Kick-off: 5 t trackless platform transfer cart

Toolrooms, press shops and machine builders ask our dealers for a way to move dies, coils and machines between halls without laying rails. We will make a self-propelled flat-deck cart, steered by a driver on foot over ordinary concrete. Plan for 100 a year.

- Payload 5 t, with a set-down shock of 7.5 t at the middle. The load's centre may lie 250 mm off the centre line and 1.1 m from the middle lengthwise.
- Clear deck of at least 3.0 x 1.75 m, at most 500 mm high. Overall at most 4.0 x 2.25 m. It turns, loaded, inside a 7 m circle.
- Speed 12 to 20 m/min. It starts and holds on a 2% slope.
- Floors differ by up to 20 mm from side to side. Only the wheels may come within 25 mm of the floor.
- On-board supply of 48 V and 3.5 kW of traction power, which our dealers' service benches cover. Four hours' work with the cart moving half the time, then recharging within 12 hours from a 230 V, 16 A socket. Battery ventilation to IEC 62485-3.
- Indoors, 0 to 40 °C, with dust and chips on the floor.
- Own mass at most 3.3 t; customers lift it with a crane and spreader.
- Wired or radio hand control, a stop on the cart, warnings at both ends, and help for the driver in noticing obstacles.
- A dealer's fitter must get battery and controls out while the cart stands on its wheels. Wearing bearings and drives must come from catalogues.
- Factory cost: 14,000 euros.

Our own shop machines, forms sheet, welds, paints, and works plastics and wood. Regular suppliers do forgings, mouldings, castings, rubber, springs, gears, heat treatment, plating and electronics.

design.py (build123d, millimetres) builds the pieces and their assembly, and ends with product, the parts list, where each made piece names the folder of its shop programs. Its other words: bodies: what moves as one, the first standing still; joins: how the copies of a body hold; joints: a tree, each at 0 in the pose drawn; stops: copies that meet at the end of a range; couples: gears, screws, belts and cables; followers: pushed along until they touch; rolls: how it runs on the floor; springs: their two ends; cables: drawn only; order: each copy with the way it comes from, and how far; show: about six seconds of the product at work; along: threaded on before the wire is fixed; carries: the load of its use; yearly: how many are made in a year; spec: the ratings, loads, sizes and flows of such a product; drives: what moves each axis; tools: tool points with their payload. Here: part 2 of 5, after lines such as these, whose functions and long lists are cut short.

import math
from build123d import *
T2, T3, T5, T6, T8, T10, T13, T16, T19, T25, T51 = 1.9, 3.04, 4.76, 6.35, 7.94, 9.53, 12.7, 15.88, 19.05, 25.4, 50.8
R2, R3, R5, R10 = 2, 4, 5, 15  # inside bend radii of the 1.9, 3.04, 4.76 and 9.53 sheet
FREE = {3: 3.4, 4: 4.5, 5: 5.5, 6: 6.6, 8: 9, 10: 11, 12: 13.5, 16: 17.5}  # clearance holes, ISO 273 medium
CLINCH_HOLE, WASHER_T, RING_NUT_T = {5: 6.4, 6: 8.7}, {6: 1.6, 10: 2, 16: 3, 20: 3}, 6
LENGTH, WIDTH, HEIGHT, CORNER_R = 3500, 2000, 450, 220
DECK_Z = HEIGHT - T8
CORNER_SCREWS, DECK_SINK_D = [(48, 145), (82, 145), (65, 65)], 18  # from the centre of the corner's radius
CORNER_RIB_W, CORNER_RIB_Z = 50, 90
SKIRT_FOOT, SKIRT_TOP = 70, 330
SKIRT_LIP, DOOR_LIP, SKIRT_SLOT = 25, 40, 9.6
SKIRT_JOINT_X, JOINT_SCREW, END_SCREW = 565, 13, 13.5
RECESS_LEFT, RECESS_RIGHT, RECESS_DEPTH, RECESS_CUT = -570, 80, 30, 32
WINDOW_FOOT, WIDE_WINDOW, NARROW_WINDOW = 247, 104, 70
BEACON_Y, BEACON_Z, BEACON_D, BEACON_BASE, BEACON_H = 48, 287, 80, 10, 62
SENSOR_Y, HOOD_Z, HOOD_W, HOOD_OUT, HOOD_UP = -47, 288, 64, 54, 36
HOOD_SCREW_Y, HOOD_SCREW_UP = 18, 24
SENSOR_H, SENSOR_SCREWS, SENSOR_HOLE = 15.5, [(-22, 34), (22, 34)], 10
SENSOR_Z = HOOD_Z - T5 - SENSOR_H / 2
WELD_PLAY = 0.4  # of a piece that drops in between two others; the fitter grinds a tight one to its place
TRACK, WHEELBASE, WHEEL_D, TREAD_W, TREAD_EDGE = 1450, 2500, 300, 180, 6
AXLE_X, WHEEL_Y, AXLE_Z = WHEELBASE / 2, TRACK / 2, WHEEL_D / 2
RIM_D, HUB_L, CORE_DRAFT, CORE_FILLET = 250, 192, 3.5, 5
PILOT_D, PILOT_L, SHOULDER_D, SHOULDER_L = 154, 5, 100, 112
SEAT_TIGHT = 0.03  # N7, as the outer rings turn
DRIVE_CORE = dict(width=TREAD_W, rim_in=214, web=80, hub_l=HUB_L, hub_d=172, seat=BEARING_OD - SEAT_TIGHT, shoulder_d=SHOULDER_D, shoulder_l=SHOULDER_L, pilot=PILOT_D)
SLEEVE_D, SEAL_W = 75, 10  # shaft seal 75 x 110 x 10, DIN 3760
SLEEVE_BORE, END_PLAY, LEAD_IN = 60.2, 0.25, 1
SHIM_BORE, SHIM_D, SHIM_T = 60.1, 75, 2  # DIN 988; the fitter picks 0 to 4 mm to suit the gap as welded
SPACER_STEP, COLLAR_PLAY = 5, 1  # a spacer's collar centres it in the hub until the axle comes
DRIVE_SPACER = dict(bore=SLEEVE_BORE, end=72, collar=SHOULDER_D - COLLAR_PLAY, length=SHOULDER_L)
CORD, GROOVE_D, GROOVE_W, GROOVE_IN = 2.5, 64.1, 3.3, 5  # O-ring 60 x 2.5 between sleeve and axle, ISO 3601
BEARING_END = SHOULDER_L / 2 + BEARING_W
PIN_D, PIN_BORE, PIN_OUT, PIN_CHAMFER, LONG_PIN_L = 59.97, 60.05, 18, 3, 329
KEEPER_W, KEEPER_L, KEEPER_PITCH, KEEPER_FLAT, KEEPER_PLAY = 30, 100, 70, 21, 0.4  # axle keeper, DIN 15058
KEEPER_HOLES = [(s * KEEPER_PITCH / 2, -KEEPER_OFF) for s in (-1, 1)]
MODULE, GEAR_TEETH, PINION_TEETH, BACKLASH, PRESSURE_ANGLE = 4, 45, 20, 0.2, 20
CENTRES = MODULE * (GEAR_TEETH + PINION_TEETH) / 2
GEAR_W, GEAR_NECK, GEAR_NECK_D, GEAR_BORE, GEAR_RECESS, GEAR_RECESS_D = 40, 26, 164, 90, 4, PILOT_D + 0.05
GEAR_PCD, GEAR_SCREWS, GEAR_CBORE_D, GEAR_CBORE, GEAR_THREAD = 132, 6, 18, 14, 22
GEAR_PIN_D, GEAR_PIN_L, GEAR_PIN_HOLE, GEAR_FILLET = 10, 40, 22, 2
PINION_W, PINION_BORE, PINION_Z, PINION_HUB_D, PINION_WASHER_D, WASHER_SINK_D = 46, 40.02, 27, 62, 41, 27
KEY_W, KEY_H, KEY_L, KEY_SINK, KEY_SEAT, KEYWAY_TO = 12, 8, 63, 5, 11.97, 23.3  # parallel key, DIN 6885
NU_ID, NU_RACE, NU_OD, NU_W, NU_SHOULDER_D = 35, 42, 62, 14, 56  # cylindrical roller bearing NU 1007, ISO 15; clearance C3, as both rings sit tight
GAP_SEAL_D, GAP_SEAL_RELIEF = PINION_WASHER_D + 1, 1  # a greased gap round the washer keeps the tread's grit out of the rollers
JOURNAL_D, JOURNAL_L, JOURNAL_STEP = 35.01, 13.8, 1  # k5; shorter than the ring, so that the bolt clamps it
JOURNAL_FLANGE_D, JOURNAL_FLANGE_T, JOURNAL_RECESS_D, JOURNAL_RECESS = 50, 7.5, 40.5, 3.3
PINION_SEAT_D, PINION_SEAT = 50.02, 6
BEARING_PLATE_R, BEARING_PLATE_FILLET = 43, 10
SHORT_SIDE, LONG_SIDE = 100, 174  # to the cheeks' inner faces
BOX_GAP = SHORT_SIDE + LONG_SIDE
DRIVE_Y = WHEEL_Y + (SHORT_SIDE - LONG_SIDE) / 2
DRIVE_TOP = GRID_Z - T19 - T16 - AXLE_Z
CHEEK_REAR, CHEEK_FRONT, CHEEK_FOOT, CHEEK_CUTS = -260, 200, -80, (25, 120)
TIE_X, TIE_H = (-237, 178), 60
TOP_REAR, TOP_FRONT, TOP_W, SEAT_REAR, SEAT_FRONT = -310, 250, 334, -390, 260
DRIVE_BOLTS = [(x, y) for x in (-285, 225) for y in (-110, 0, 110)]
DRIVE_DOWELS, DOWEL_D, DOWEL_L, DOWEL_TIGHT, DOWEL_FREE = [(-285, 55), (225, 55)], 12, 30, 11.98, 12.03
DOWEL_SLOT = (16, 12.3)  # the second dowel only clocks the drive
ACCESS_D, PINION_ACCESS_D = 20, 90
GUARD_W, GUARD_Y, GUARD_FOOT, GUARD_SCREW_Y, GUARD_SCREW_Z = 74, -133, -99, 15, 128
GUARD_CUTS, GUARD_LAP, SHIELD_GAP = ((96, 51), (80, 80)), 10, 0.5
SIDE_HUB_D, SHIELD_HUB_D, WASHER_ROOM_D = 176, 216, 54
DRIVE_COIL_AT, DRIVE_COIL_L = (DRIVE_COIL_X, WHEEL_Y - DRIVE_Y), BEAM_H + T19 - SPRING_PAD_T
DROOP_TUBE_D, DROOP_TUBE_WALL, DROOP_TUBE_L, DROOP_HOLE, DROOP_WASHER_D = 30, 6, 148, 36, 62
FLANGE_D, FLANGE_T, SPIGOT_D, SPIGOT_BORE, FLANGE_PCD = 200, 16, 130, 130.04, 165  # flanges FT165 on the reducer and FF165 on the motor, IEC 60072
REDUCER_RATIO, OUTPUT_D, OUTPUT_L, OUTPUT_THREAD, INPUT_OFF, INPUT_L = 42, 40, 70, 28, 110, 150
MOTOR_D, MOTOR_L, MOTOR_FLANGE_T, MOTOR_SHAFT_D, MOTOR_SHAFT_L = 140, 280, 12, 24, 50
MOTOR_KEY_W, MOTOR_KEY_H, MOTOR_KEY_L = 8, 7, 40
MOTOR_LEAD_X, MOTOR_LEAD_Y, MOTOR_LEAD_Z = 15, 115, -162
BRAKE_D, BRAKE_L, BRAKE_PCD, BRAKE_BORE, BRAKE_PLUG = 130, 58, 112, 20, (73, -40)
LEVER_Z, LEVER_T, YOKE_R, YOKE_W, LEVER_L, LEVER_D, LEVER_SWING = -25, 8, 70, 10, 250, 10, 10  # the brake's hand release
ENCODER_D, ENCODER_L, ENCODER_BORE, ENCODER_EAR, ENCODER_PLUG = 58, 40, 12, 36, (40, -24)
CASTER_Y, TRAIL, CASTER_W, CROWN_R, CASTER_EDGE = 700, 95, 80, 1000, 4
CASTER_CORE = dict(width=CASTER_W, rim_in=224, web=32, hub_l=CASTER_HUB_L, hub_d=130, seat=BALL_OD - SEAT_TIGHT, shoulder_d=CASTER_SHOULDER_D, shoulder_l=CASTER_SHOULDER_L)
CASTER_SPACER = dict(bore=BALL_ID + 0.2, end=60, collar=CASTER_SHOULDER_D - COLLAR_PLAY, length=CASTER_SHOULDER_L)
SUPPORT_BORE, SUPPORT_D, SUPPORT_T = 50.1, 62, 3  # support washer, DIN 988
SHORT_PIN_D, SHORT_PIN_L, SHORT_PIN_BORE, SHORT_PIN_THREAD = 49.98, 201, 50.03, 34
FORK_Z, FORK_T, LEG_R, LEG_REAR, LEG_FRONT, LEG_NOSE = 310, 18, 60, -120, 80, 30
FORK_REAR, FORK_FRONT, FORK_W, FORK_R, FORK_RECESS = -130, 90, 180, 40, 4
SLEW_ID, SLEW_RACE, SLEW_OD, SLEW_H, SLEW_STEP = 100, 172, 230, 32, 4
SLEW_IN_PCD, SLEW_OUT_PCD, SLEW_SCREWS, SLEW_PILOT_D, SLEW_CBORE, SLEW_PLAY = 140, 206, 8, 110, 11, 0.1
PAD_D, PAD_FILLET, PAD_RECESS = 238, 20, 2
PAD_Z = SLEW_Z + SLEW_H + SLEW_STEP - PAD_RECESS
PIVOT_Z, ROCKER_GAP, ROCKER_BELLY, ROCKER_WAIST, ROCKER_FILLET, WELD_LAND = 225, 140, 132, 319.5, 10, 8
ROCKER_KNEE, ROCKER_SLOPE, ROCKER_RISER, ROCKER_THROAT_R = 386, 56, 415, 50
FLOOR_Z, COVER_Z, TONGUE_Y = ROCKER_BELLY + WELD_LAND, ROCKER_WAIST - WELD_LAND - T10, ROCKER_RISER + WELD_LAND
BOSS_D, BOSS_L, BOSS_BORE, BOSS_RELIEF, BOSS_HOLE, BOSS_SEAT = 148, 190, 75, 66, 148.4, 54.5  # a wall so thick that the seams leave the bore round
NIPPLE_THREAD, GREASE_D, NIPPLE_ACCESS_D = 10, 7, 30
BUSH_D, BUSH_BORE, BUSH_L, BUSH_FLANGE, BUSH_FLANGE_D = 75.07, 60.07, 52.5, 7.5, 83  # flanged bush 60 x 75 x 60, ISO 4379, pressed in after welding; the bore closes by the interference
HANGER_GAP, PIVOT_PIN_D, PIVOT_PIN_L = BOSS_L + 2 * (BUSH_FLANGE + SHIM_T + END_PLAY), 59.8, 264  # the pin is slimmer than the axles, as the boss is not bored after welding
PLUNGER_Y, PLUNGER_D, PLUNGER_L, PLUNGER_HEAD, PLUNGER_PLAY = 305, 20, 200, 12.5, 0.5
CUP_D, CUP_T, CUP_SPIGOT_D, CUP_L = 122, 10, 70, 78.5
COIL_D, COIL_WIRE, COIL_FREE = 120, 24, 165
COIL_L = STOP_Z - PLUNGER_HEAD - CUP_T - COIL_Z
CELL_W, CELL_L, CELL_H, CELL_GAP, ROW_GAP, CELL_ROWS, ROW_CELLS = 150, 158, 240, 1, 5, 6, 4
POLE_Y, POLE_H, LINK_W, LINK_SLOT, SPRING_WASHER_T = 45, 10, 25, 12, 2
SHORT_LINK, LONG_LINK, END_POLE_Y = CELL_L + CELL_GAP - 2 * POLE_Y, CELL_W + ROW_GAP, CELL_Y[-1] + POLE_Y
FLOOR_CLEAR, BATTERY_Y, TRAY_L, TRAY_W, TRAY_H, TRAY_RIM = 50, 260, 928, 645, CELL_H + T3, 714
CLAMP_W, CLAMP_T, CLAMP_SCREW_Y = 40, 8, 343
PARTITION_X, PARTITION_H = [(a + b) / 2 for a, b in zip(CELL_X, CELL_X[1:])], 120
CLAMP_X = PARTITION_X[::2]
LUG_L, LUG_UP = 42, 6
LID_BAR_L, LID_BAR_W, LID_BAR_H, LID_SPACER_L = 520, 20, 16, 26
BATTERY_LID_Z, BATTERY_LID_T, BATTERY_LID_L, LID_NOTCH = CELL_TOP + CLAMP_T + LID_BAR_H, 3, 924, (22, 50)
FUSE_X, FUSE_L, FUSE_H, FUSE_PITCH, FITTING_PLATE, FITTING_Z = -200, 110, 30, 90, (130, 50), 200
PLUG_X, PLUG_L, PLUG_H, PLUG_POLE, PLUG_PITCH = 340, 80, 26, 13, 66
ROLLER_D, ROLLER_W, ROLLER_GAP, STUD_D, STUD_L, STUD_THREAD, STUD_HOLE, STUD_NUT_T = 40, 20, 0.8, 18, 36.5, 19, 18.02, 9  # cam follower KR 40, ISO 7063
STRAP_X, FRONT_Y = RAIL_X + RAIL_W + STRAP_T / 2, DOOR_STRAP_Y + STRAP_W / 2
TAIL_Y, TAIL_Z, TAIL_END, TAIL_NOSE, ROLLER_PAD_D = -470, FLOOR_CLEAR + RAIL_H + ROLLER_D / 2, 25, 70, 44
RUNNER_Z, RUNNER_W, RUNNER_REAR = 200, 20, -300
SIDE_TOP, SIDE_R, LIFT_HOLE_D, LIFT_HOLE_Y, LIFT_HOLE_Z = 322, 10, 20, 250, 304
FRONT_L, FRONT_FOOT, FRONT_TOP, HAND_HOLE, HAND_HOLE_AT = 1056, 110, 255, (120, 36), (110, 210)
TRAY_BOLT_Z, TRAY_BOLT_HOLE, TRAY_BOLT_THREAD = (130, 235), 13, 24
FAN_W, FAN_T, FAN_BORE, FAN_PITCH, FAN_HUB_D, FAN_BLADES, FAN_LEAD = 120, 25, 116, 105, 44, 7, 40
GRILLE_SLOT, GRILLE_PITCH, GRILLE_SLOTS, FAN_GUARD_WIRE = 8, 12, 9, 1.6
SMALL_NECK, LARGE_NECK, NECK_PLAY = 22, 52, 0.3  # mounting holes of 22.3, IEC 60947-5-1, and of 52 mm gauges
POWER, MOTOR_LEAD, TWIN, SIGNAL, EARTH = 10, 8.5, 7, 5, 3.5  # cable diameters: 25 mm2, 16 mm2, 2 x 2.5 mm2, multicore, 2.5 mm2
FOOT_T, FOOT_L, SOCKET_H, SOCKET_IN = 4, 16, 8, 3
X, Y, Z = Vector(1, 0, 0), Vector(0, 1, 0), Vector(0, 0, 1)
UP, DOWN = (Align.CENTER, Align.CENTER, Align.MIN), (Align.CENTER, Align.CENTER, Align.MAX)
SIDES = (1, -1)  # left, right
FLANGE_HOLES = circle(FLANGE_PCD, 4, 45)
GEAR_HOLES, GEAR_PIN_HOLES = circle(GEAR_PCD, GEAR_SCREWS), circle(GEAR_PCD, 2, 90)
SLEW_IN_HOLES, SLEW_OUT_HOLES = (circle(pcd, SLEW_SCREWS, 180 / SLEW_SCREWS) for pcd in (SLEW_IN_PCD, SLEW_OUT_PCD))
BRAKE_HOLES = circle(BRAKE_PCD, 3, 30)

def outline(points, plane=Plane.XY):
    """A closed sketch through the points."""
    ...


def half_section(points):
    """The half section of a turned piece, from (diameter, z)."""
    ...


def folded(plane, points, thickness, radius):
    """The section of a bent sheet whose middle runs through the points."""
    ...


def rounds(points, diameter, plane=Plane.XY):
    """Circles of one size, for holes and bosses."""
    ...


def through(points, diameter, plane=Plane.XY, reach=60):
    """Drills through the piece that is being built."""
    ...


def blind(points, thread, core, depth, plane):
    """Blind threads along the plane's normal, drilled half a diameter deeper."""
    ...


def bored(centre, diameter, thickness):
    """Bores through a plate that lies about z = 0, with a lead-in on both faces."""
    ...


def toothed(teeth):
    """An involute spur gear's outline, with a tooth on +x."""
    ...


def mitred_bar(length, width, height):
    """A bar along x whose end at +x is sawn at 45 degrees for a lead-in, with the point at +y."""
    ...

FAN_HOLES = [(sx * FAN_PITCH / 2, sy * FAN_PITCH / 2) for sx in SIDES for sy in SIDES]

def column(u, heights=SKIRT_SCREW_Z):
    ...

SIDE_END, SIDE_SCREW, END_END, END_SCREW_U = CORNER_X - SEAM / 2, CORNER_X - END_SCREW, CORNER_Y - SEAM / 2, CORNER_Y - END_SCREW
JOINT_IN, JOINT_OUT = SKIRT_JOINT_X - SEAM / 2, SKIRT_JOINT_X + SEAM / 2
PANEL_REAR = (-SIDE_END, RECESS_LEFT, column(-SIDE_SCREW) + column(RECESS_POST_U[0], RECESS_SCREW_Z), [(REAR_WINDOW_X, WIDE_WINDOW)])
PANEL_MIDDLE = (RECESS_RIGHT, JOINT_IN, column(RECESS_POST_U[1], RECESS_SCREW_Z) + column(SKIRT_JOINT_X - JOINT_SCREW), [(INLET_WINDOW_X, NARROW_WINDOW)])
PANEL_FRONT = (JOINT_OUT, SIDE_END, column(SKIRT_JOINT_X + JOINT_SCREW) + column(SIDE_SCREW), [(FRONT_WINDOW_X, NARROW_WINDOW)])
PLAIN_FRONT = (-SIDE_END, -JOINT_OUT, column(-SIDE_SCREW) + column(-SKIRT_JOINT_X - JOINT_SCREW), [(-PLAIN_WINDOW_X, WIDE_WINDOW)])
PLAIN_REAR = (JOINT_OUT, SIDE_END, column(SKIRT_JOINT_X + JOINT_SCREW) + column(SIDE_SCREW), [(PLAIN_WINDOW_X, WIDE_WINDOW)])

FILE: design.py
DOOR = (-JOINT_IN, JOINT_IN, column(0) + column(JOINT_SCREW - SKIRT_JOINT_X) + column(SKIRT_JOINT_X - JOINT_SCREW), [])
END = (-END_END, END_END, column(-END_SCREW_U) + column(END_SCREW_U), [])


def hood_screws(hand):
    return [(hand * SENSOR_Y + s * HOOD_SCREW_Y, HOOD_Z + HOOD_SCREW_UP) for s in SIDES]


def skirt(left, right, screws, windows, lip=SKIRT_LIP, hand=0):
    """Its outer face lies on y = 0, x counts from the middle of its side and z from the floor; hand is 1 or -1 at the ends."""
    with BuildPart() as sheet:
        if lip:
            extrude(folded(Plane.YZ.offset(left), [(T3 / 2, SKIRT_TOP), (T3 / 2, SKIRT_FOOT + T3 / 2), (lip, SKIRT_FOOT + T3 / 2)], T3, R3), amount=right - left, dir=X)
        else:
            extrude(outline([(left + RECESS_CUT, SKIRT_FOOT), (right, SKIRT_FOOT), (right, SKIRT_TOP), (left, SKIRT_TOP), (left, SKIRT_FOOT + RECESS_CUT)], Plane.XZ), amount=T3, dir=Y)
        for u, width in windows:
            with Locations((u, 0, WINDOW_FOOT)):
                Box(width, 4 * T3, SKIRT_TOP, align=UP, mode=Mode.SUBTRACT)
        with BuildSketch(Plane.XZ):
            with Locations(*screws):
                SlotOverall(SKIRT_SLOT, FREE[6])
        extrude(amount=-T3, mode=Mode.SUBTRACT)
        if hand:
            through([(hand * BEACON_Y, BEACON_Z)], SMALL_NECK + NECK_PLAY, Plane.XZ)
            through([(hand * SENSOR_Y, SENSOR_Z)], SENSOR_HOLE, Plane.XZ)
            through(hood_screws(hand), CLINCH_HOLE[5], Plane.XZ)
    return sheet.part


def make_rear_panel_skirt():
    return skirt(*PANEL_REAR)


def make_middle_panel_skirt():
    return skirt(*PANEL_MIDDLE, lip=0)


def make_front_panel_skirt():
    return skirt(*PANEL_FRONT)


def make_front_plain_skirt():
    return skirt(*PLAIN_FRONT)


def make_rear_plain_skirt():
    return skirt(*PLAIN_REAR)


def make_battery_door():
    return skirt(*DOOR, lip=DOOR_LIP)


def make_front_skirt():
    return skirt(*END, hand=1)


def make_rear_skirt():
    return skirt(*END, hand=-1)


def quarter(outer, inner=0):
    """A quarter of a disc or ring."""
    with BuildSketch() as sketch:
        Circle(outer)
        if inner:
            Circle(inner, mode=Mode.SUBTRACT)
        Rectangle(2 * outer, 2 * outer, align=Align.MIN, mode=Mode.INTERSECT)
    return sketch.sketch


def make_corner_cover():
    with BuildPart() as cover:
        extrude(quarter(CORNER_R, CORNER_R - T5), amount=(DECK_Z - SKIRT_FOOT) / 2, both=True)
    return cover.part


def make_corner_plate():
    with BuildPart() as plate:
        extrude(quarter(CORNER_R - T5), amount=T10 / 2, both=True)
        through(CORNER_SCREWS, 8)
    return plate.part


def make_corner_rib():
    with BuildPart() as rib:
        extrude(quarter(CORNER_R - T5, CORNER_R - T5 - CORNER_RIB_W), amount=T10 / 2, both=True)
    return rib.part


def make_sensor_hood():
    """Its back lies on y = 0 and its roof's top on z = 0."""
    with BuildPart() as hood:
        extrude(folded(Plane.YZ, [(-T5 / 2, HOOD_UP), (-T5 / 2, -T5 / 2), (-HOOD_OUT, -T5 / 2)], T5, R5), amount=HOOD_W / 2, both=True)
        through([(s * HOOD_SCREW_Y, HOOD_SCREW_UP) for s in SIDES], FREE[5], Plane.XZ)
        through([(x, -y) for x, y in SENSOR_SCREWS], 4)
    return hood.part


# ---------------------------------------------------------------- wheels and axles

def core_slope(z, web):
    """How far the cast faces of hub and rim lean away at the height z."""
    return (z - web / 2) * math.tan(math.radians(CORE_DRAFT))


def cast_core(width, rim_in, web, hub_l, hub_d, seat, shoulder_d, shoulder_l, pilot=0):
    """Hub, web and rim, with a bearing seat at each end, and a pilot if it carries a gear."""
    end, side = hub_l / 2, width / 2
    step = end - PILOT_L if pilot else end
    nose = [(pilot - 2 * LEAD_IN, end), (pilot, end - LEAD_IN), (pilot, step)] if pilot else []
    half = [(shoulder_d, shoulder_l / 2), (seat, shoulder_l / 2), (seat, end - LEAD_IN), (seat + 2 * LEAD_IN, end), *nose,
            (hub_d - 2 * core_slope(step, web), step), (hub_d, web / 2), (rim_in, web / 2), (rim_in + 2 * core_slope(side, web), side), (RIM_D, side)]
    with BuildPart() as core:
        revolve(half_section(half + [(d, -z) for d, z in reversed(half)]), Axis.Z)
        fillet([e for e in core.edges().filter_by(GeomType.CIRCLE) if abs(abs(e.arc_center.Z) - web / 2) < 0.01], CORE_FILLET)
        if pilot:
            blind(GEAR_HOLES, 10, 8.5, GEAR_THREAD, Plane.XY.offset(-end))
            extrude(rounds(GEAR_PIN_HOLES, GEAR_PIN_D, Plane.XY.offset(-end)), amount=GEAR_PIN_HOLE, mode=Mode.SUBTRACT)
    return core.part


def make_wheel_core():
    return cast_core(**DRIVE_CORE)


def make_caster_core():
    return cast_core(**CASTER_CORE)


def make_tread():
    with BuildPart() as tread:
        Cylinder(WHEEL_D / 2, TREAD_W)
        fillet(tread.edges().filter_by(GeomType.CIRCLE), TREAD_EDGE)
        Hole(RIM_D / 2)
    return tread.part


def make_caster_tread():
    """Slightly crowned, so that its edges are spared when it swings."""
    side = CASTER_W / 2
    shoulder = WHEEL_D / 2 - CROWN_R + math.sqrt(CROWN_R ** 2 - side ** 2)
    with BuildPart() as tread:
        with BuildSketch(Plane.XZ) as section:
            with BuildLine():
                ThreePointArc((shoulder, -side), (WHEEL_D / 2, 0), (shoulder, side))
                Polyline((shoulder, side), (RIM_D / 2, side), (RIM_D / 2, -side), (shoulder, -side))
            make_face()
            fillet(section.vertices().group_by(Axis.X)[-1], CASTER_EDGE)
        revolve(axis=Axis.Z)
    return tread.part


def sleeve(length):
    """A distance tube on the axle, from z = 0."""
    c = LEAD_IN
    with BuildPart() as tube:
        revolve(half_section([(SLEEVE_BORE + 2 * c, 0), (SLEEVE_D - 2 * c, 0), (SLEEVE_D, c), (SLEEVE_D, length - c), (SLEEVE_D - 2 * c, length), (SLEEVE_BORE + 2 * c, length), (SLEEVE_BORE, length - c), (SLEEVE_BORE, c)]), Axis.Z)
        with Locations((0, 0, length - GROOVE_IN)):
            Cylinder(GROOVE_D / 2, GROOVE_W, align=DOWN, mode=Mode.SUBTRACT)
    return tube.part


SHORT_SLEEVE_L, LONG_SLEEVE_L = SHORT_SIDE - BEARING_END - SHIM_T - END_PLAY, LONG_SIDE - BEARING_END - END_PLAY


def make_short_sleeve():
    return sleeve(SHORT_SLEEVE_L)


def make_long_sleeve():
    return sleeve(LONG_SLEEVE_L)


def spacer(bore, end, collar, length):
    """Lies between two inner rings, about z = 0."""
    c, top, step = LEAD_IN, length / 2, length / 2 - SPACER_STEP
    half = [(bore, top - c), (bore + 2 * c, top), (end - c, top), (end, top - c / 2), (end, step), (collar - 2 * c, step), (collar, step - c)]
    with BuildPart() as tube:
        revolve(half_section(half + [(d, -z) for d, z in reversed(half)]), Axis.Z)
    return tube.part


def make_bearing_spacer():
    return spacer(**DRIVE_SPACER)


def make_caster_spacer():
    return spacer(**CASTER_SPACER)


def kept_pin(length, diameter=PIN_D):
    """Its origin lies in the outer face of the plate that carries the keeper."""
    with BuildPart() as pin:
        with Locations((0, 0, PIN_OUT)):
            Cylinder(diameter / 2, length, align=DOWN)
        chamfer(pin.edges().filter_by(GeomType.CIRCLE), PIN_CHAMFER)
        with Locations((KEEPER_FLAT + PIN_D / 2, 0, T8 / 2)):
            Box(PIN_D, PIN_D, T8 + 2 * KEEPER_PLAY, mode=Mode.SUBTRACT)
    return pin.part


def make_long_axle():
    return kept_pin(LONG_PIN_L)


def make_pivot_pin():
    return kept_pin(PIVOT_PIN_L, PIVOT_PIN_D)


def make_short_axle():
    """A little shorter than the rings on it, so that its two bolts clamp them to the fork's leg."""
    with BuildPart() as pin:
        Cylinder(SHORT_PIN_D / 2, SHORT_PIN_L)
        chamfer(pin.edges().filter_by(GeomType.CIRCLE), PIN_CHAMFER)
        for s in SIDES:
            blind([(0, 0)], 16, 14, SHORT_PIN_THREAD, Plane((0, 0, s * SHORT_PIN_L / 2), z_dir=-s * Z))
    return pin.part


def make_axle_washer():
    return ring(FREE[16], SUPPORT_D, T10)


def make_keeper_plate():
    with BuildPart() as keeper:
        with BuildSketch():
            RectangleRounded(KEEPER_W, KEEPER_L, 4)
        extrude(amount=T8)
        through([(0, y) for y, _ in KEEPER_HOLES], FREE[12])
    return keeper.part


# ---------------------------------------------------------------- drive units

def make_wheel_gear():
    """Its seat on the hub lies on z = 0."""
    back = GEAR_NECK + GEAR_W
    with BuildPart() as gear:
        extrude(toothed(GEAR_TEETH).moved(Pos(0, 0, GEAR_NECK)), amount=GEAR_W, dir=Z)
        revolve(half_section([(0, 0), (GEAR_RECESS_D, 0), (GEAR_RECESS_D, LEAD_IN - GEAR_RECESS), (GEAR_RECESS_D + 2 * LEAD_IN, -GEAR_RECESS), (GEAR_NECK_D, -GEAR_RECESS), (GEAR_NECK_D, GEAR_NECK), (0, GEAR_NECK)]), Axis.Z)
        fillet([e for e in gear.edges().filter_by(GeomType.CIRCLE) if e.is_closed and abs(e.arc_center.Z - GEAR_NECK) < 0.01], GEAR_FILLET)
        through([(0, 0)], GEAR_BORE, reach=back)
        with Locations(*[(x, y, back) for x, y in GEAR_HOLES]):
            CounterBoreHole(FREE[10] / 2, GEAR_CBORE_D / 2, GEAR_CBORE)
        through(GEAR_PIN_HOLES, GEAR_PIN_D, reach=back)
    return gear.part


def make_pinion():
    """Its teeth start at z = 0; the hub reaches back to the shaft's shoulder, for the whole length of the key, and the face is recessed for the journal."""
    c, back, floor = LEAD_IN / 2, -PINION_Z, PINION_W - PINION_SEAT
    with BuildPart() as pinion:
        extrude(toothed(PINION_TEETH), amount=PINION_W, dir=Z)
        Cylinder(PINION_HUB_D / 2, PINION_Z, align=DOWN)
        with Locations((KEYWAY_TO / 2, 0, back)):
            Box(KEYWAY_TO, KEY_W, PINION_Z + PINION_W, align=UP, mode=Mode.SUBTRACT)
        revolve(half_section([(0, back), (PINION_BORE + 2 * c, back), (PINION_BORE, back + c), (PINION_BORE, floor), (PINION_SEAT_D, floor), (PINION_SEAT_D, PINION_W - c),
                              (PINION_SEAT_D + 2 * c, PINION_W), (0, PINION_W)]), Axis.Z, mode=Mode.SUBTRACT)
    return pinion.part


def make_pinion_journal():
    """The rim of its flange bears on the pinion at z = 0, clear of the shaft's end."""
    c, step = LEAD_IN / 2, JOURNAL_FLANGE_T + JOURNAL_STEP
    with BuildPart() as journal:
        revolve(half_section([(FREE[12], JOURNAL_RECESS), (JOURNAL_RECESS_D, JOURNAL_RECESS), (JOURNAL_RECESS_D, 0), (JOURNAL_FLANGE_D - 2 * c, 0), (JOURNAL_FLANGE_D, c), (JOURNAL_FLANGE_D, JOURNAL_FLANGE_T),
                              (PINION_WASHER_D, JOURNAL_FLANGE_T), (PINION_WASHER_D, step), (JOURNAL_D, step), (JOURNAL_D, step + JOURNAL_L - c), (JOURNAL_D - 2 * c, step + JOURNAL_L), (FREE[12], step + JOURNAL_L)]), Axis.Z)
    return journal.part


def make_pinion_washer():
    with BuildPart() as washer:
        Cylinder(PINION_WASHER_D / 2, T10, align=UP)
        with Locations((0, 0, T10)):
            CounterSinkHole(FREE[12] / 2, WASHER_SINK_D / 2, counter_sink_angle=90)
    return washer.part


REDUCER_HOLES = [(x - CENTRES, y) for x, y in FLANGE_HOLES]


def cheek_outline():
    rear, front = CHEEK_CUTS
    return outline([(CHEEK_REAR + rear, CHEEK_FOOT), (CHEEK_FRONT - front, CHEEK_FOOT), (CHEEK_FRONT, CHEEK_FOOT + front), (CHEEK_FRONT, DRIVE_TOP), (CHEEK_REAR, DRIVE_TOP), (CHEEK_REAR, CHEEK_FOOT + rear)])


def make_inner_cheek():
    with BuildPart() as cheek:
        extrude(cheek_outline(), amount=T19 / 2, both=True)
        bored((0, 0), PIN_BORE, T19)
        bored((-CENTRES, 0), SPIGOT_BORE, T19)
        through(REDUCER_HOLES, FREE[10])
    return cheek.part


def make_outer_cheek():
    with BuildPart() as cheek:
        extrude(cheek_outline(), amount=T19 / 2, both=True)
        bored((0, 0), PIN_BORE, T19)
        through([(-CENTRES, 0)], PINION_ACCESS_D)
        through(REDUCER_HOLES, ACCESS_D)
        through(KEEPER_HOLES, 12)
    return cheek.part


def make_bearing_plate():
    """Hangs from the drive's top and butts on the rear tie; its origin is the pinion's axis, in the face that looks at the pinion."""
    head, seat, lip = -CENTRES - TIE_X[0] - T16 / 2, NU_OD - SEAT_TIGHT, NU_W + GAP_SEAL_RELIEF
    with BuildPart() as plate:
        with BuildSketch() as sketch:
            Circle(BEARING_PLATE_R)
            Rectangle(2 * BEARING_PLATE_R, DRIVE_TOP, align=(Align.CENTER, Align.MIN))
            with Locations((0, DRIVE_TOP)):
                Rectangle(2 * head, TIE_H, align=(Align.CENTER, Align.MAX))
            fillet([v for v in sketch.vertices() if abs(v.X) < head - 1 and 1 < v.Y < DRIVE_TOP - 1], BEARING_PLATE_FILLET)
        extrude(amount=-T19)
        revolve(half_section([(0, 0), (seat + 2 * LEAD_IN, 0), (seat, -LEAD_IN), (seat, -NU_W), (NU_SHOULDER_D, -NU_W), (NU_SHOULDER_D, -lip), (GAP_SEAL_D, -lip), (GAP_SEAL_D, -T19), (0, -T19)]),
                Axis.Z, mode=Mode.SUBTRACT)
    return plate.part


TIE_TAPS = [(WHEEL_Y + GUARD_Y - DRIVE_Y + s * GUARD_SCREW_Y, GUARD_SCREW_Z - DRIVE_TOP + TIE_H / 2) for s in SIDES]


def make_drive_tie():
    with BuildPart() as tie:
        Box(BOX_GAP, TIE_H, T16)
        through(TIE_TAPS, 6)
    return tie.part


def make_drive_top():
    with BuildPart() as top:
        with BuildSketch():
            with Locations(((TOP_REAR + TOP_FRONT) / 2, 0)):
                RectangleRounded(TOP_FRONT - TOP_REAR, TOP_W, 10)
        extrude(amount=T16 / 2, both=True)
        through(DRIVE_BOLTS, FREE[16])
        through([DRIVE_COIL_AT], DROOP_HOLE)
        through(DRIVE_DOWELS[:1], DOWEL_FREE)
        with BuildSketch():
            with Locations(DRIVE_DOWELS[1]):
                SlotOverall(*DOWEL_SLOT)
        extrude(amount=T16, both=True, mode=Mode.SUBTRACT)
    return top.part


GUARD_X = (TIE_X[0] - (T16 + T2) / 2, TIE_X[1] + (T16 + T2) / 2)


def guard_line(top):
    """The middle of the guard's sheet, from the rear tie round under the gears to the front one."""
    (rear, front), ((rear_x, rear_z), (front_x, front_z)) = GUARD_X, GUARD_CUTS
    return [(rear, top), (rear, GUARD_FOOT + rear_z), (rear + rear_x, GUARD_FOOT), (front - front_x, GUARD_FOOT), (front, GUARD_FOOT + front_z), (front, top)]


def make_gear_guard():
    with BuildPart() as guard:
        extrude(folded(Plane.XZ, guard_line(GUARD_SCREW_Z + 15), T2, R2), amount=GUARD_W / 2, both=True)
        through([(s * GUARD_SCREW_Y, GUARD_SCREW_Z) for s in SIDES], FREE[6], Plane.YZ, 300)
    return guard.part


def guard_wall(top, opening):
    """A side that makes the guard a pan for the gears' grease."""
    with BuildPart() as wall:
        with BuildSketch():
            add(outline(guard_line(top - T2 / 2)))
            offset(amount=T2 / 2, kind=Kind.INTERSECTION)
            add(opening, mode=Mode.SUBTRACT)
        extrude(amount=T2 / 2, both=True)
    return wall.part


def make_guard_side():
    """Toward the wheel, up to the axle."""
    return guard_wall(0, rounds([(0, 0)], SIDE_HUB_D) + rounds([(-CENTRES, 0)], WASHER_ROOM_D))


def make_guard_back():
    """It closes what the inner cheek leaves open."""
    foot, cut = CHEEK_FOOT + GUARD_LAP, CHEEK_CUTS[1]
    return guard_wall(foot + cut - 2 * GUARD_LAP, outline([(CHEEK_REAR, foot), (CHEEK_FRONT - cut - GUARD_LAP, foot), (CHEEK_FRONT - GUARD_LAP, foot + cut), (CHEEK_REAR, foot + cut)]))


SHIELD_ACCESS = max((hole for hole in REDUCER_HOLES if hole[1] > 0), key=lambda hole: -hole[0])
SHIELD_Y = WHEEL_Y + GUARD_Y + GUARD_W / 2 + SHIELD_GAP + T2 / 2


def make_gear_shield():
    """Stands between the gears and the wheel, above the guard's side."""
    (rear, front), under_tie = GUARD_X, DRIVE_TOP - TIE_H
    rear_tie, front_tie = TIE_X[0] + T16 / 2, TIE_X[1] - T16 / 2
    with BuildPart() as shield:
        extrude(outline([(rear, SHIELD_GAP), (front, SHIELD_GAP), (front, under_tie), (front_tie, under_tie), (front_tie, DRIVE_TOP), (rear_tie, DRIVE_TOP), (rear_tie, under_tie), (rear, under_tie)]), amount=T2 / 2, both=True)
        through([(0, 0)], SHIELD_HUB_D)
        through([(-CENTRES, 0)], WASHER_ROOM_D)
        through([SHIELD_ACCESS], ACCESS_D)
    return shield.part


def make_reducer_case():
    """Its output flange lies on z = 0; the motor's flange faces -x."""
    inlet = Plane.YZ.offset(-INPUT_L).shift_origin((-INPUT_L, 0, -INPUT_OFF))
    with BuildPart() as case:
        with BuildSketch(Plane.XY.offset(-30)):
            RectangleRounded(170, 170, 45)
        extrude(amount=-150)
        fillet(case.edges().filter_by(Axis.Z, reverse=True), 8)
        revolve(half_section([(0, 3.5), (SPIGOT_D - 2, 3.5), (SPIGOT_D, 2.5), (SPIGOT_D, 0), (FLANGE_D, 0), (FLANGE_D, -FLANGE_T), (125, -FLANGE_T), (125, -40), (100, -40), (100, -188), (0, -188)]), Axis.Z)
        extrude(rounds([(0, 0)], FLANGE_D, inlet), amount=FLANGE_T)
        extrude(rounds([(0, 0)], 120, inlet), amount=INPUT_L - 60)
        extrude(rounds([(0, 0)], SPIGOT_BORE, inlet), amount=4, mode=Mode.SUBTRACT)
        extrude(rounds(FLANGE_HOLES, 10, inlet), amount=FLANGE_T, mode=Mode.SUBTRACT)
        extrude(rounds(FLANGE_HOLES, 10), amount=-FLANGE_T, mode=Mode.SUBTRACT)
        extrude(rounds([(0, 0)], 45.1, inlet), amount=INPUT_L - 60, mode=Mode.SUBTRACT)
        extrude(rounds([(0, 0)], 60.2, inlet.offset(20)), amount=40.2, mode=Mode.SUBTRACT)
        revolve(half_section([(0, 4), (70, 4), (70, -2), (50.1, -2), (50.1, -44), (146, -44), (146, -166), (40.1, -166), (40.1, -182), (0, -182)]), Axis.Z, mode=Mode.SUBTRACT)
    return case.part


def make_reducer_output():
    end = OUTPUT_L
    with BuildPart() as shaft:
        revolve(half_section([(0, end - OUTPUT_THREAD), (12, end - OUTPUT_THREAD), (12, end), (OUTPUT_D - 2, end), (OUTPUT_D, end - 1), (OUTPUT_D, 0), (50, 0), (50, -44.1), (55, -44.1), (55, -68), (132, -68),
                              (132, -92), (55, -92), (55, -165.9), (40, -165.9), (40, -180), (0, -180)]), Axis.Z)
        with BuildSketch(Plane.YZ.offset(OUTPUT_D / 2 - KEY_SINK)):
            with Locations((0, OUTPUT_L / 2)):
                SlotOverall(KEY_L, KEY_SEAT, rotation=90)
        extrude(amount=KEY_H, mode=Mode.SUBTRACT)
    return shaft.part


def make_reducer_input():
    """The hollow shaft that takes the motor's; z counts from the motor's flange."""
    with BuildPart() as shaft:
        revolve(half_section([(MOTOR_SHAFT_D, 5), (45, 5), (45, 20.1), (60, 20.1), (60, 60.1), (45, 60.1), (45, 83), (34, 83), (34, 115), (0, 115), (0, MOTOR_SHAFT_L + 2), (MOTOR_SHAFT_D, MOTOR_SHAFT_L + 2)]), Axis.Z)
        with Locations((0, MOTOR_SHAFT_D / 2 - 1, 0)):
            Box(MOTOR_KEY_W, 8.6, MOTOR_SHAFT_L, align=UP, mode=Mode.SUBTRACT)
    return shaft.part

def make_motor_stator():
    """Its flange lies on z = 0, the terminal box on +y."""
    with BuildPart() as motor:
        revolve(half_section([(0, 3.5), (SPIGOT_D - 2, 3.5), (SPIGOT_D, 2.5), (SPIGOT_D, 0), (FLANGE_D, 0), (FLANGE_D, -MOTOR_FLANGE_T), (MOTOR_D, -MOTOR_FLANGE_T), (MOTOR_D, 3 - MOTOR_L), (MOTOR_D - 6, -MOTOR_L), (0, -MOTOR_L)]), Axis.Z)
        with BuildSketch(Plane.XY.offset(-35)):
            for turn in (0, 180, 270):
                with PolarLocations(MOTOR_D / 2 + 3, 7, turn - 27, 63):
                    Rectangle(12, 4)
        extrude(amount=60 - MOTOR_L)
        with BuildSketch(Plane.XZ.offset(-MOTOR_D / 2 + 12)):
            with Locations((0, MOTOR_LEAD_Z + 52)):
                RectangleRounded(70, 80, 8)
        extrude(amount=-75)
        leads = [(s * MOTOR_LEAD_X, MOTOR_LEAD_Y) for s in SIDES]
        extrude(rounds(leads, 20, Plane.XY.offset(MOTOR_LEAD_Z - SOCKET_IN)), amount=20)
        extrude(rounds(leads, MOTOR_LEAD + 1, Plane.XY.offset(MOTOR_LEAD_Z)), amount=-SOCKET_IN, mode=Mode.SUBTRACT)
        revolve(half_section([(0, 4), (25.1, 4), (25.1, -20), (100, -20), (100, 22 - MOTOR_L), (20.1, 22 - MOTOR_L), (20.1, -MOTOR_L), (0, -MOTOR_L)]), Axis.Z, mode=Mode.SUBTRACT)
        through(FLANGE_HOLES, FREE[10], reach=MOTOR_FLANGE_T)
        extrude(rounds(BRAKE_HOLES, 6, Plane.XY.offset(-MOTOR_L)), amount=16, mode=Mode.SUBTRACT)
    return motor.part


def make_motor_rotor():
    """Shaft, armature and commutator, with the two keys that it is sold with."""
    rear = -MOTOR_L - BRAKE_L
    with BuildPart() as rotor:
        revolve(half_section([(0, MOTOR_SHAFT_L), (MOTOR_SHAFT_D - 2, MOTOR_SHAFT_L), (MOTOR_SHAFT_D, MOTOR_SHAFT_L - 1), (MOTOR_SHAFT_D, 4), (25, 4), (25, -20.1), (36, -20.1), (36, -30), (80, -30), (98, -45), (98, -195),
                              (80, -210), (60, -210), (60, -248), (32, -248), (32, 22.1 - MOTOR_L), (BRAKE_BORE, 22.1 - MOTOR_L), (BRAKE_BORE, -MOTOR_L - 24), (ENCODER_BORE, -MOTOR_L - 24), (ENCODER_BORE, rear - 25), (0, rear - 25)]), Axis.Z)
        with Locations((0, MOTOR_SHAFT_D / 2 - 0.5, 5)):
            Box(MOTOR_KEY_W, MOTOR_KEY_H, MOTOR_KEY_L, align=UP)
        with Locations((0, BRAKE_BORE / 2 - 0.5, -MOTOR_L - 3)):
            Box(6, 6, 18, align=DOWN)
    return rotor.part


def make_brake_magnet():
    """Coil housing, pressure plate and distance sleeves; z counts from the motor's rear shield."""
    y, z = BRAKE_PLUG
    with BuildPart() as brake:
        revolve(half_section([(44, -10.6), (BRAKE_D - 2, -10.6), (BRAKE_D - 2, -18), (100, -18), (100, -19), (BRAKE_D, -19), (BRAKE_D, 3 - BRAKE_L), (BRAKE_D - 6, -BRAKE_L), (44, -BRAKE_L)]), Axis.Z)
        extrude(rounds(BRAKE_HOLES, 12), amount=-12)
        extrude(rounds([(0, z)], 14, Plane.XZ.offset(-y - SOCKET_IN)), amount=16)
        extrude(rounds([(0, z)], SIGNAL + 1, Plane.XZ.offset(-y)), amount=-SOCKET_IN, mode=Mode.SUBTRACT)
        through(BRAKE_HOLES, FREE[6])
        for s in SIDES:
            extrude(rounds([(0, LEVER_Z)], LEVER_T + 0.2, Plane.XZ.offset(s * (BRAKE_D / 2 - 4))), amount=s * 4, mode=Mode.SUBTRACT)
        extrude(rounds([(s * ENCODER_EAR, 0) for s in SIDES], 4, Plane.XY.offset(-BRAKE_L)), amount=12, mode=Mode.SUBTRACT)
    return brake.part


def make_brake_lever():
    """The hand release: a yoke on two studs, and a stem along +x. It has no latch: the brake's springs throw it back when it is let go."""
    with BuildPart() as lever:
        with BuildSketch():
            Circle(YOKE_R + YOKE_W)
            Circle(YOKE_R, mode=Mode.SUBTRACT)
            with Locations((-LEVER_T, 0)):
                Rectangle(LEVER_L, LEVER_L, align=(Align.MIN, Align.CENTER), mode=Mode.INTERSECT)
        extrude(amount=(LEVER_T + 2) / 2, both=True)
        for s in SIDES:
            extrude(rounds([(0, 0)], LEVER_T, Plane.XZ.offset(s * (BRAKE_D / 2 - 3.9))), amount=s * YOKE_W)
        extrude(rounds([(0, 0)], LEVER_D - 1, Plane.YZ.offset(YOKE_R + YOKE_W / 2)), amount=LEVER_L - YOKE_R - YOKE_W)
        with Locations((LEVER_L, 0, 0)):
            Sphere(1.25 * LEVER_D)
    return lever.part


def make_brake_disc():
    """Friction disc on its keyed hub."""
    with BuildPart() as disc:
        revolve(half_section([(BRAKE_BORE, -1), (60, -1), (60, -0.3), (96, -0.3), (96, -10.3), (60, -10.3), (60, -9), (40, -9), (40, -22), (BRAKE_BORE, -22)]), Axis.Z)
        with Locations((0, BRAKE_BORE / 2 - 1, 0)):
            Box(6, 7.6, 30, align=DOWN, mode=Mode.SUBTRACT)
    return disc.part


def make_encoder_case():
    y, z = ENCODER_PLUG
    with BuildPart() as case:
        with BuildSketch():
            SlotCenterToCenter(2 * ENCODER_EAR, 12)
        extrude(amount=-2)
        Cylinder(ENCODER_D / 2, ENCODER_L, align=DOWN)
        extrude(rounds([(0, z)], 14, Plane.XZ.offset(-y - SOCKET_IN)), amount=18)
        extrude(rounds([(0, z)], SIGNAL + 1, Plane.XZ.offset(-y)), amount=-SOCKET_IN, mode=Mode.SUBTRACT)
        revolve(half_section([(0, 0), (20.1, 0), (20.1, -12), (46, -12), (46, -18), (20.1, -18), (20.1, -30), (0, -30)]), Axis.Z, mode=Mode.SUBTRACT)
        through([(s * ENCODER_EAR, 0) for s in SIDES], FREE[4])
    return case.part


def make_encoder_disc():
    with BuildPart() as disc:
        revolve(half_section([(ENCODER_BORE, -1), (20, -1), (20, -14), (44, -14), (44, -16), (20, -16), (20, -28), (ENCODER_BORE, -28)]), Axis.Z)
    return disc.part


# ---------------------------------------------------------------- casters and rocker

def fork_outline():
    with BuildSketch() as sketch:
        with Locations(((FORK_REAR + FORK_FRONT) / 2, 0)):
            RectangleRounded(FORK_FRONT - FORK_REAR, FORK_W, FORK_R)
    return sketch.sketch


def make_fork_top():
    """Faced, recessed and tapped after its leg is welded on."""
    with BuildPart() as top:
        extrude(fork_outline(), amount=FORK_T)
        with Locations((0, 0, FORK_T)):
            Cylinder((SLEW_PILOT_D + SLEW_PLAY) / 2, FORK_RECESS, align=DOWN, mode=Mode.SUBTRACT)
        chamfer([e for e in top.edges().group_by(Axis.Z)[-1].filter_by(GeomType.CIRCLE) if e.is_closed], LEAD_IN / 2)
        through(SLEW_IN_HOLES, 10)
    return top.part


def make_fork_leg():
    """Stands between the two wheels; its origin is the axle."""
    rise = FORK_Z - AXLE_Z
    with BuildPart() as leg:
        with BuildSketch():
            with BuildLine():
                foot = CenterArc((0, 0), LEG_R, 180, 135)
                Polyline(foot @ 1, (LEG_FRONT + TRAIL, rise - LEG_NOSE), (LEG_FRONT + TRAIL, rise), (LEG_REAR + TRAIL, rise), foot @ 0)
            make_face()
        extrude(amount=T25 / 2, both=True)
        bored((0, 0), SHORT_PIN_BORE, T25)
    return leg.part


def race(gap):
    """The line where the two rings of the slewing bearing part, with its row of balls."""
    middle = (SLEW_H + SLEW_STEP) / 2
    return [(SLEW_RACE + gap, middle - 6), (SLEW_RACE + 12 + gap, middle), (SLEW_RACE + gap, middle + 6)]


def make_slewing_inner_ring():
    with BuildPart() as ring:
        revolve(half_section([(SLEW_ID, -3), (SLEW_PILOT_D - 2, -3), (SLEW_PILOT_D, -2), (SLEW_PILOT_D, 0), (SLEW_RACE, 0), *race(0), (SLEW_RACE, SLEW_H), (SLEW_ID, SLEW_H)]), Axis.Z)
        with Locations(*[(x, y, SLEW_H) for x, y in SLEW_IN_HOLES]):
            CounterBoreHole(FREE[10] / 2, 9, SLEW_CBORE)
    return ring.part


def make_slewing_outer_ring():
    top = SLEW_H + SLEW_STEP
    with BuildPart() as ring:
        revolve(half_section([(SLEW_RACE + 0.2, SLEW_STEP), *race(0.2), (SLEW_RACE + 0.2, top), (SLEW_OD - 1, top), (SLEW_OD, top - 0.5), (SLEW_OD, SLEW_STEP)]), Axis.Z)
        through(SLEW_OUT_HOLES, 10)
    return ring.part


def pad_outline():
    """A round head over the slewing ring, and a tongue along +x that is welded into the rocker's end."""
    with BuildSketch() as sketch:
        Circle(PAD_D / 2)
        Rectangle(CASTER_Y - TONGUE_Y, ROCKER_GAP, align=(Align.MIN, Align.CENTER))
        fillet([v for v in sketch.vertices() if 0 < v.X < PAD_D / 2], PAD_FILLET)
    return sketch.sketch


def make_caster_pad():
    with BuildPart() as pad:
        extrude(pad_outline(), amount=T51)
        Cylinder((SLEW_OD + SLEW_PLAY) / 2, PAD_RECESS, align=UP, mode=Mode.SUBTRACT)
        chamfer([e for e in pad.edges().group_by(Axis.Z)[0].filter_by(GeomType.CIRCLE) if e.is_closed], LEAD_IN / 2)
        through(SLEW_OUT_HOLES, FREE[10])
    return pad.part


def on_slope(z, inset=0):
    """The y of the rocker's sloping underside at the height z, or of a line so far inside it."""
    slope = math.radians(ROCKER_SLOPE)
    return ROCKER_KNEE + (z - ROCKER_BELLY) / math.tan(slope) - inset / math.sin(slope)


def make_rocker_plate():
    """Cranked to pass under the long beams and over the swinging wheels; its origin is the pivot."""
    top = PAD_Z + T51 - WELD_LAND
    half = [(y, z - PIVOT_Z) for y, z in ((ROCKER_KNEE, ROCKER_BELLY), (on_slope(PAD_Z), PAD_Z), (on_slope(PAD_Z), top), (ROCKER_RISER, top), (ROCKER_RISER, ROCKER_WAIST))]
    at_waist = lambda v: abs(v.Y + PIVOT_Z - ROCKER_WAIST) < 0.01
    with BuildPart() as plate:
        with BuildSketch() as sketch:
            add(outline(half + [(-y, z) for y, z in reversed(half)]))
            fillet([v for v in sketch.vertices() if not at_waist(v)], ROCKER_FILLET)
            fillet([v for v in sketch.vertices() if at_waist(v)], ROCKER_THROAT_R)
        extrude(amount=T19 / 2, both=True)
        through([(0, 0)], BOSS_HOLE)
    return plate.part


PLUNGER_HOLES = [(0, s * PLUNGER_Y) for s in SIDES]


def rocker_web(half, foot):
    """A strip between the rocker's plates, bent up at both ends; its underside lies on z = 0."""
    line = [(y, z - foot) for y, z in half]
    extrude(folded(Plane.YZ, [(-y, z) for y, z in reversed(line)] + line, T10, R10), amount=ROCKER_GAP / 2, both=True)


def make_rocker_floor():
    heights = (FLOOR_Z + T10 / 2, PAD_Z - T10 / 2 * math.cos(math.radians(ROCKER_SLOPE)))
    with BuildPart() as floor:
        rocker_web([(on_slope(z, WELD_LAND + T10 / 2), z) for z in heights], FLOOR_Z)
        through(PLUNGER_HOLES, PLUNGER_D + PLUNGER_PLAY)
        through([(0, 0)], NIPPLE_ACCESS_D)
    return floor.part


def make_rocker_cover():
    with BuildPart() as cover:
        rocker_web([(TONGUE_Y + T10 / 2, z) for z in (COVER_Z + T10 / 2, PAD_Z)], COVER_Z)
        through(PLUNGER_HOLES, CUP_D + PLUNGER_PLAY)
    return cover.part


def make_spring_cup():
    """Its back lies on z = 0; the spigots of two cups meet before the spring is solid."""
    c, bore = LEAD_IN, PLUNGER_D + PLUNGER_PLAY
    with BuildPart() as cup:
        revolve(half_section([(bore + 2 * c, 0), (CUP_D - 2 * c, 0), (CUP_D, c), (CUP_D, CUP_T), (CUP_SPIGOT_D, CUP_T), (CUP_SPIGOT_D, CUP_L - c), (CUP_SPIGOT_D - 2 * c, CUP_L), (bore + 2 * c, CUP_L), (bore, CUP_L - c), (bore, c)]), Axis.Z)
    return cup.part


def make_rocker_spring():
    return ring(COIL_D - 2 * COIL_WIRE, COIL_D, COIL_L)


def make_rocker_boss():
    end, c = BOSS_L / 2, LEAD_IN
    half = [(BOSS_RELIEF, end - BOSS_SEAT), (BOSS_BORE, end - BOSS_SEAT), (BOSS_BORE, end - c), (BOSS_BORE + 2 * c, end), (BOSS_D - 2 * c, end), (BOSS_D, end - c)]
    with BuildPart() as boss:
        revolve(half_section(half + [(d, -z) for d, z in reversed(half)]), Axis.Z)
        extrude(rounds([(0, 0)], GREASE_D, Plane.YZ), amount=BOSS_D, mode=Mode.SUBTRACT)
        extrude(rounds([(0, 0)], 8, Plane.YZ.offset(BOSS_D / 2)), amount=-NIPPLE_THREAD, mode=Mode.SUBTRACT)
    return boss.part


def make_pivot_bush():
    """The underside of its flange lies on z = 0."""
    c = LEAD_IN
    with BuildPart() as bush:
        revolve(half_section([(BUSH_BORE + 2 * c, -BUSH_L), (BUSH_D - 2 * c, -BUSH_L), (BUSH_D, c - BUSH_L), (BUSH_D, 0), (BUSH_FLANGE_D, 0), (BUSH_FLANGE_D, BUSH_FLANGE - c), (BUSH_FLANGE_D - 2 * c, BUSH_FLANGE),
                              (BUSH_BORE + 2 * c, BUSH_FLANGE), (BUSH_BORE, BUSH_FLANGE - c), (BUSH_BORE, c - BUSH_L)]), Axis.Z)
    return bush.part


# ---------------------------------------------------------------- battery

TRAY_CLINCH = [(x, s * CLAMP_SCREW_Y) for x in CLAMP_X for s in SIDES]


def make_tray_pan():
    wall, top = (TRAY_W - T3) / 2, TRAY_H - T3 / 2
    with BuildPart() as pan:
        extrude(folded(Plane.YZ, [(-TRAY_RIM / 2, top), (-wall, top), (-wall, T3 / 2), (wall, T3 / 2), (wall, top), (TRAY_RIM / 2, top)], T3, R3), amount=TRAY_L / 2, both=True)
        through(TRAY_CLINCH, CLINCH_HOLE[6], Plane.XY.offset(TRAY_H))
    return pan.part


def make_tray_partition():
    """Parts two rows of cells, and carries the pan's floor."""
    with BuildPart() as partition:
        with BuildSketch():
            RectangleRounded(TRAY_W - 2 * T3 - WELD_PLAY, PARTITION_H, R3 + 1)
        extrude(amount=T3 / 2, both=True)
    return partition.part


FUSE_HOLES, PLUG_HOLES = [(s * FUSE_PITCH / 2, 0) for s in SIDES], [(0, s * PLUG_PITCH / 2) for s in SIDES]


def make_fitting_plate():
    """Gives the fuse's screws their thread."""
    with BuildPart() as plate:
        with BuildSketch():
            RectangleRounded(*FITTING_PLATE, 4)
        extrude(amount=T6 / 2, both=True)
        through(FUSE_HOLES, 5)
    return plate.part


def make_tray_side():
    """A tail for the roller, a wall with two lifting holes, and an arm to the door; x runs toward the door, and y counts from the floor."""
    rear, front, tail, runner_top = BATTERY_Y - TRAY_RIM / 2, BATTERY_Y + TRAY_RIM / 2, TAIL_Y - TAIL_END, RUNNER_Z + RUNNER_W
    with BuildPart() as side:
        with BuildSketch() as sketch:
            add(outline([(tail, FLOOR_CLEAR), (front, FLOOR_CLEAR), (front + FRONT_FOOT - FLOOR_CLEAR, FRONT_FOOT), (FRONT_Y, FRONT_FOOT), (FRONT_Y, FRONT_TOP), (front + SIDE_TOP - FRONT_TOP, FRONT_TOP), (front, SIDE_TOP),
                         (rear, SIDE_TOP), (rear - SIDE_TOP + runner_top, runner_top), (tail + TAIL_NOSE, runner_top), (tail, runner_top - TAIL_NOSE)]))
            fillet(sketch.vertices().sort_by(Axis.X)[:-2], SIDE_R)
        extrude(amount=T6 / 2, both=True)
        through([(BATTERY_Y + s * LIFT_HOLE_Y, LIFT_HOLE_Z) for s in SIDES], LIFT_HOLE_D)
        through([(TAIL_Y, TAIL_Z)], STUD_HOLE)
    return side.part


def make_roller_pad():
    return ring(STUD_HOLE, ROLLER_PAD_D, T13)


def make_tray_runner():
    return mitred_bar(FRONT_Y - RUNNER_REAR, RUNNER_W, RUNNER_W)


TRAY_BOLTS, PLUG_TAPS = [(s * STRAP_X, z) for s in SIDES for z in TRAY_BOLT_Z], [(PLUG_X + x, FITTING_Z + z) for x, z in PLUG_HOLES]


def make_tray_front():
    """Ties the arms together, is bolted to the door straps, and takes two hands or a hook; y counts from the floor."""
    x, z = HAND_HOLE_AT
    with BuildPart() as front:
        with BuildSketch():
            with Locations((0, (FRONT_FOOT + FRONT_TOP) / 2)):
                RectangleRounded(FRONT_L, FRONT_TOP - FRONT_FOOT, SIDE_R)
            with Locations(*[(s * x, z) for s in SIDES]):
                SlotOverall(*HAND_HOLE, mode=Mode.SUBTRACT)
        extrude(amount=T8)
        through(TRAY_BOLTS, TRAY_BOLT_HOLE)
        through(PLUG_TAPS, 5)
    return front.part


BATTERY_LID_SCREWS, CLAMP_SCREWS = ([(x, y) for x, y in TRAY_CLINCH if (x in CLAMP_X[::2]) == outer] for outer in (True, False))


def make_battery_lid():
    """Covers every pole and link; with the tray's sides it forms a channel over the cells' valves, open at both ends. It is notched for the shackles."""
    depth, width = LID_NOTCH
    with BuildPart() as lid:
        with BuildSketch() as sketch:
            Rectangle(BATTERY_LID_L, TRAY_RIM)
            with GridLocations(BATTERY_LID_L, 2 * LIFT_HOLE_Y, 2, 2):
                Rectangle(2 * depth, width, mode=Mode.SUBTRACT)
            fillet(sketch.vertices(), 5)
        extrude(amount=BATTERY_LID_T)
        through(BATTERY_LID_SCREWS, FREE[6])
    return lid.part


def make_lid_bar():
    """Glued under the lid, it lies on a clamp, along the stream of air."""
    with BuildPart() as bar:
        Box(LID_BAR_L, LID_BAR_W, LID_BAR_H, align=UP)
    return bar.part


def make_lid_spacer():
    with BuildPart() as block:
        Box(LID_SPACER_L, LID_BAR_W, LID_BAR_H, align=UP)
        through([(0, 0)], FREE[6])
    return block.part


def make_cell():
    """Its plus pole lies on +y."""
    with BuildPart() as cell:
        Box(CELL_W, CELL_L, CELL_H, align=UP)
        fillet(cell.edges().filter_by(Axis.Z), 6)
        chamfer(cell.edges().group_by(Axis.Z)[0], 3)
        lid = Plane.XY.offset(CELL_H)
        extrude(rounds([(0, POLE_Y)], 24, lid), amount=POLE_H)
        extrude(rounds([(0, -POLE_Y)], 20, lid), amount=POLE_H)
        extrude(rounds([(0, 0)], 26, lid), amount=6)
        extrude(rounds([(0, s * POLE_Y) for s in SIDES], 8, lid.offset(POLE_H)), amount=-16, mode=Mode.SUBTRACT)
    return cell.part


def link(pitch):
    with BuildPart() as strip:
        with BuildSketch():
            SlotCenterToCenter(pitch, LINK_W)
            with GridLocations(pitch, 0, 2, 1):
                SlotOverall(LINK_SLOT, FREE[8], mode=Mode.SUBTRACT)
        extrude(amount=T3)
    return strip.part


def make_short_link():
    return link(SHORT_LINK)


def make_long_link():
    return link(LONG_LINK)


def make_cell_clamp():
    with BuildPart() as clamp:
        Box(CLAMP_W, TRAY_RIM, CLAMP_T, align=UP)
        through([(0, s * CLAMP_SCREW_Y) for s in SIDES], FREE[6])
    return clamp.part


def make_cable_lug():
    with BuildPart() as lug:
        with BuildSketch():
            with Locations((0, 9)):
                SlotOverall(38, 18, rotation=90)
        extrude(amount=T3)
        extrude(rounds([(0, LUG_UP)], 14, Plane.XZ.offset(-LUG_L - SOCKET_IN)), amount=24)
        extrude(rounds([(0, LUG_UP)], POWER + 0.5, Plane.XZ.offset(-LUG_L)), amount=-SOCKET_IN, mode=Mode.SUBTRACT)
        through([(0, 0)], 8.4)
    return lug.part


def make_main_fuse():
    """A covered holder whose base lies on z = 0, with a cable entry at each end."""
    with BuildPart() as fuse:
        with BuildSketch():
            RectangleRounded(FUSE_L, 38, 5)
        extrude(amount=7)
        with BuildSketch():
            RectangleRounded(FUSE_L - 36, 38, 5)
        extrude(amount=FUSE_H + 10)
        for s in SIDES:
            extrude(rounds([(0, FUSE_H)], POWER + 1, Plane.YZ.offset(s * (FUSE_L / 2 - 18))), amount=-s * SOCKET_IN, mode=Mode.SUBTRACT)
        through(FUSE_HOLES, FREE[5], reach=8)
    return fuse.part


def plug_half(fixed):
    """One half of the keyed two-pole battery connector; its cables enter at -x."""
    with BuildPart() as plug:
        with Locations((0, 0, 0 if fixed else 1)):
            Box(PLUG_L, 54, PLUG_H - (0 if fixed else 1), align=UP)
        fillet(plug.edges().filter_by(Axis.X), 3)
        with Locations((PLUG_L / 2, 0, PLUG_H / 2)):
            Box(40, 44, 16, mode=Mode.SUBTRACT if fixed else Mode.ADD)
        with Locations((PLUG_L / 2 + (-14 if fixed else 14), 0, PLUG_H / 2)):
            Box(4, 45.2, 8, mode=Mode.SUBTRACT if fixed else Mode.ADD)  # detent
        extrude(rounds([(s * PLUG_POLE, PLUG_H / 2) for s in SIDES], POWER + 1, Plane.YZ.offset(-PLUG_L / 2)), amount=SOCKET_IN, mode=Mode.SUBTRACT)
        if fixed:
            Box(20, 78, 7, align=UP)
            through(PLUG_HOLES, FREE[5])
    return plug.part


def make_battery_socket():
    return plug_half(True)


def make_battery_plug():
    return plug_half(False)


def make_roller_stud():
    """Its shoulder lies on z = 0."""
    top = ROLLER_W + 1.5 * ROLLER_GAP
    with BuildPart() as stud:
        revolve(half_section([(0, -STUD_L), (STUD_D - 1, -STUD_L), (STUD_D, 0.5 - STUD_L), (STUD_D, 0), (30, 0), (30, 3), (24, 3), (24, 18.6), (30, 18.6), (30, top), (0, top)]), Axis.Z)
        extrude(hexagon(8, Plane.XY.offset(top)), amount=-6, mode=Mode.SUBTRACT)
    return stud.part


def make_roller_ring():
    foot, top = ROLLER_GAP, ROLLER_GAP + ROLLER_W
    with BuildPart() as roller:
        revolve(half_section([(30.2, foot), (ROLLER_D - 1, foot), (ROLLER_D, foot + 0.5), (ROLLER_D, top - 0.5), (ROLLER_D - 1, top), (30.2, top), (30.2, 18.5), (24.1, 18.5), (24.1, 3.1), (30.2, 3.1)]), Axis.Z)
    return roller.part


def make_fan_housing():
    """Its seat lies on z = 0, and it blows toward +z; the lead leaves at +x."""
    with BuildPart() as housing:
        with BuildSketch():
            RectangleRounded(FAN_W, FAN_W, 7)
            Circle(FAN_BORE / 2, mode=Mode.SUBTRACT)
        extrude(amount=FAN_T)
        with BuildSketch():
            Circle(FAN_HUB_D / 2)
            Rectangle(FAN_W, 4)
            Rectangle(4, FAN_W)
        extrude(amount=3)
        revolve(half_section([(0, 3), (12, 3), (12, 10), (16, 10), (16, 16), (0, 16)]), Axis.Z)
        extrude(rounds([(-FAN_LEAD, FAN_T / 2)], SIGNAL + 1, Plane.YZ.offset(FAN_W / 2)), amount=-SOCKET_IN, mode=Mode.SUBTRACT)
        through(FAN_HOLES, FREE[4])
    return housing.part


def make_fan_guard():
    with BuildPart() as guard:
        with BuildSketch():
            for radius in range(FAN_BORE // 2, GRILLE_SLOT, -GRILLE_SLOT):
                Circle(radius + FAN_GUARD_WIRE / 2)
                Circle(radius - FAN_GUARD_WIRE / 2, mode=Mode.SUBTRACT)
            for s in SIDES:
                Rectangle(FAN_PITCH * math.sqrt(2), FAN_GUARD_WIRE, rotation=45 * s)
            with Locations(*FAN_HOLES):
                Circle(FREE[4] / 2 + FAN_GUARD_WIRE)
        extrude(amount=FAN_GUARD_WIRE)
        through(FAN_HOLES, FREE[4])
    return guard.part
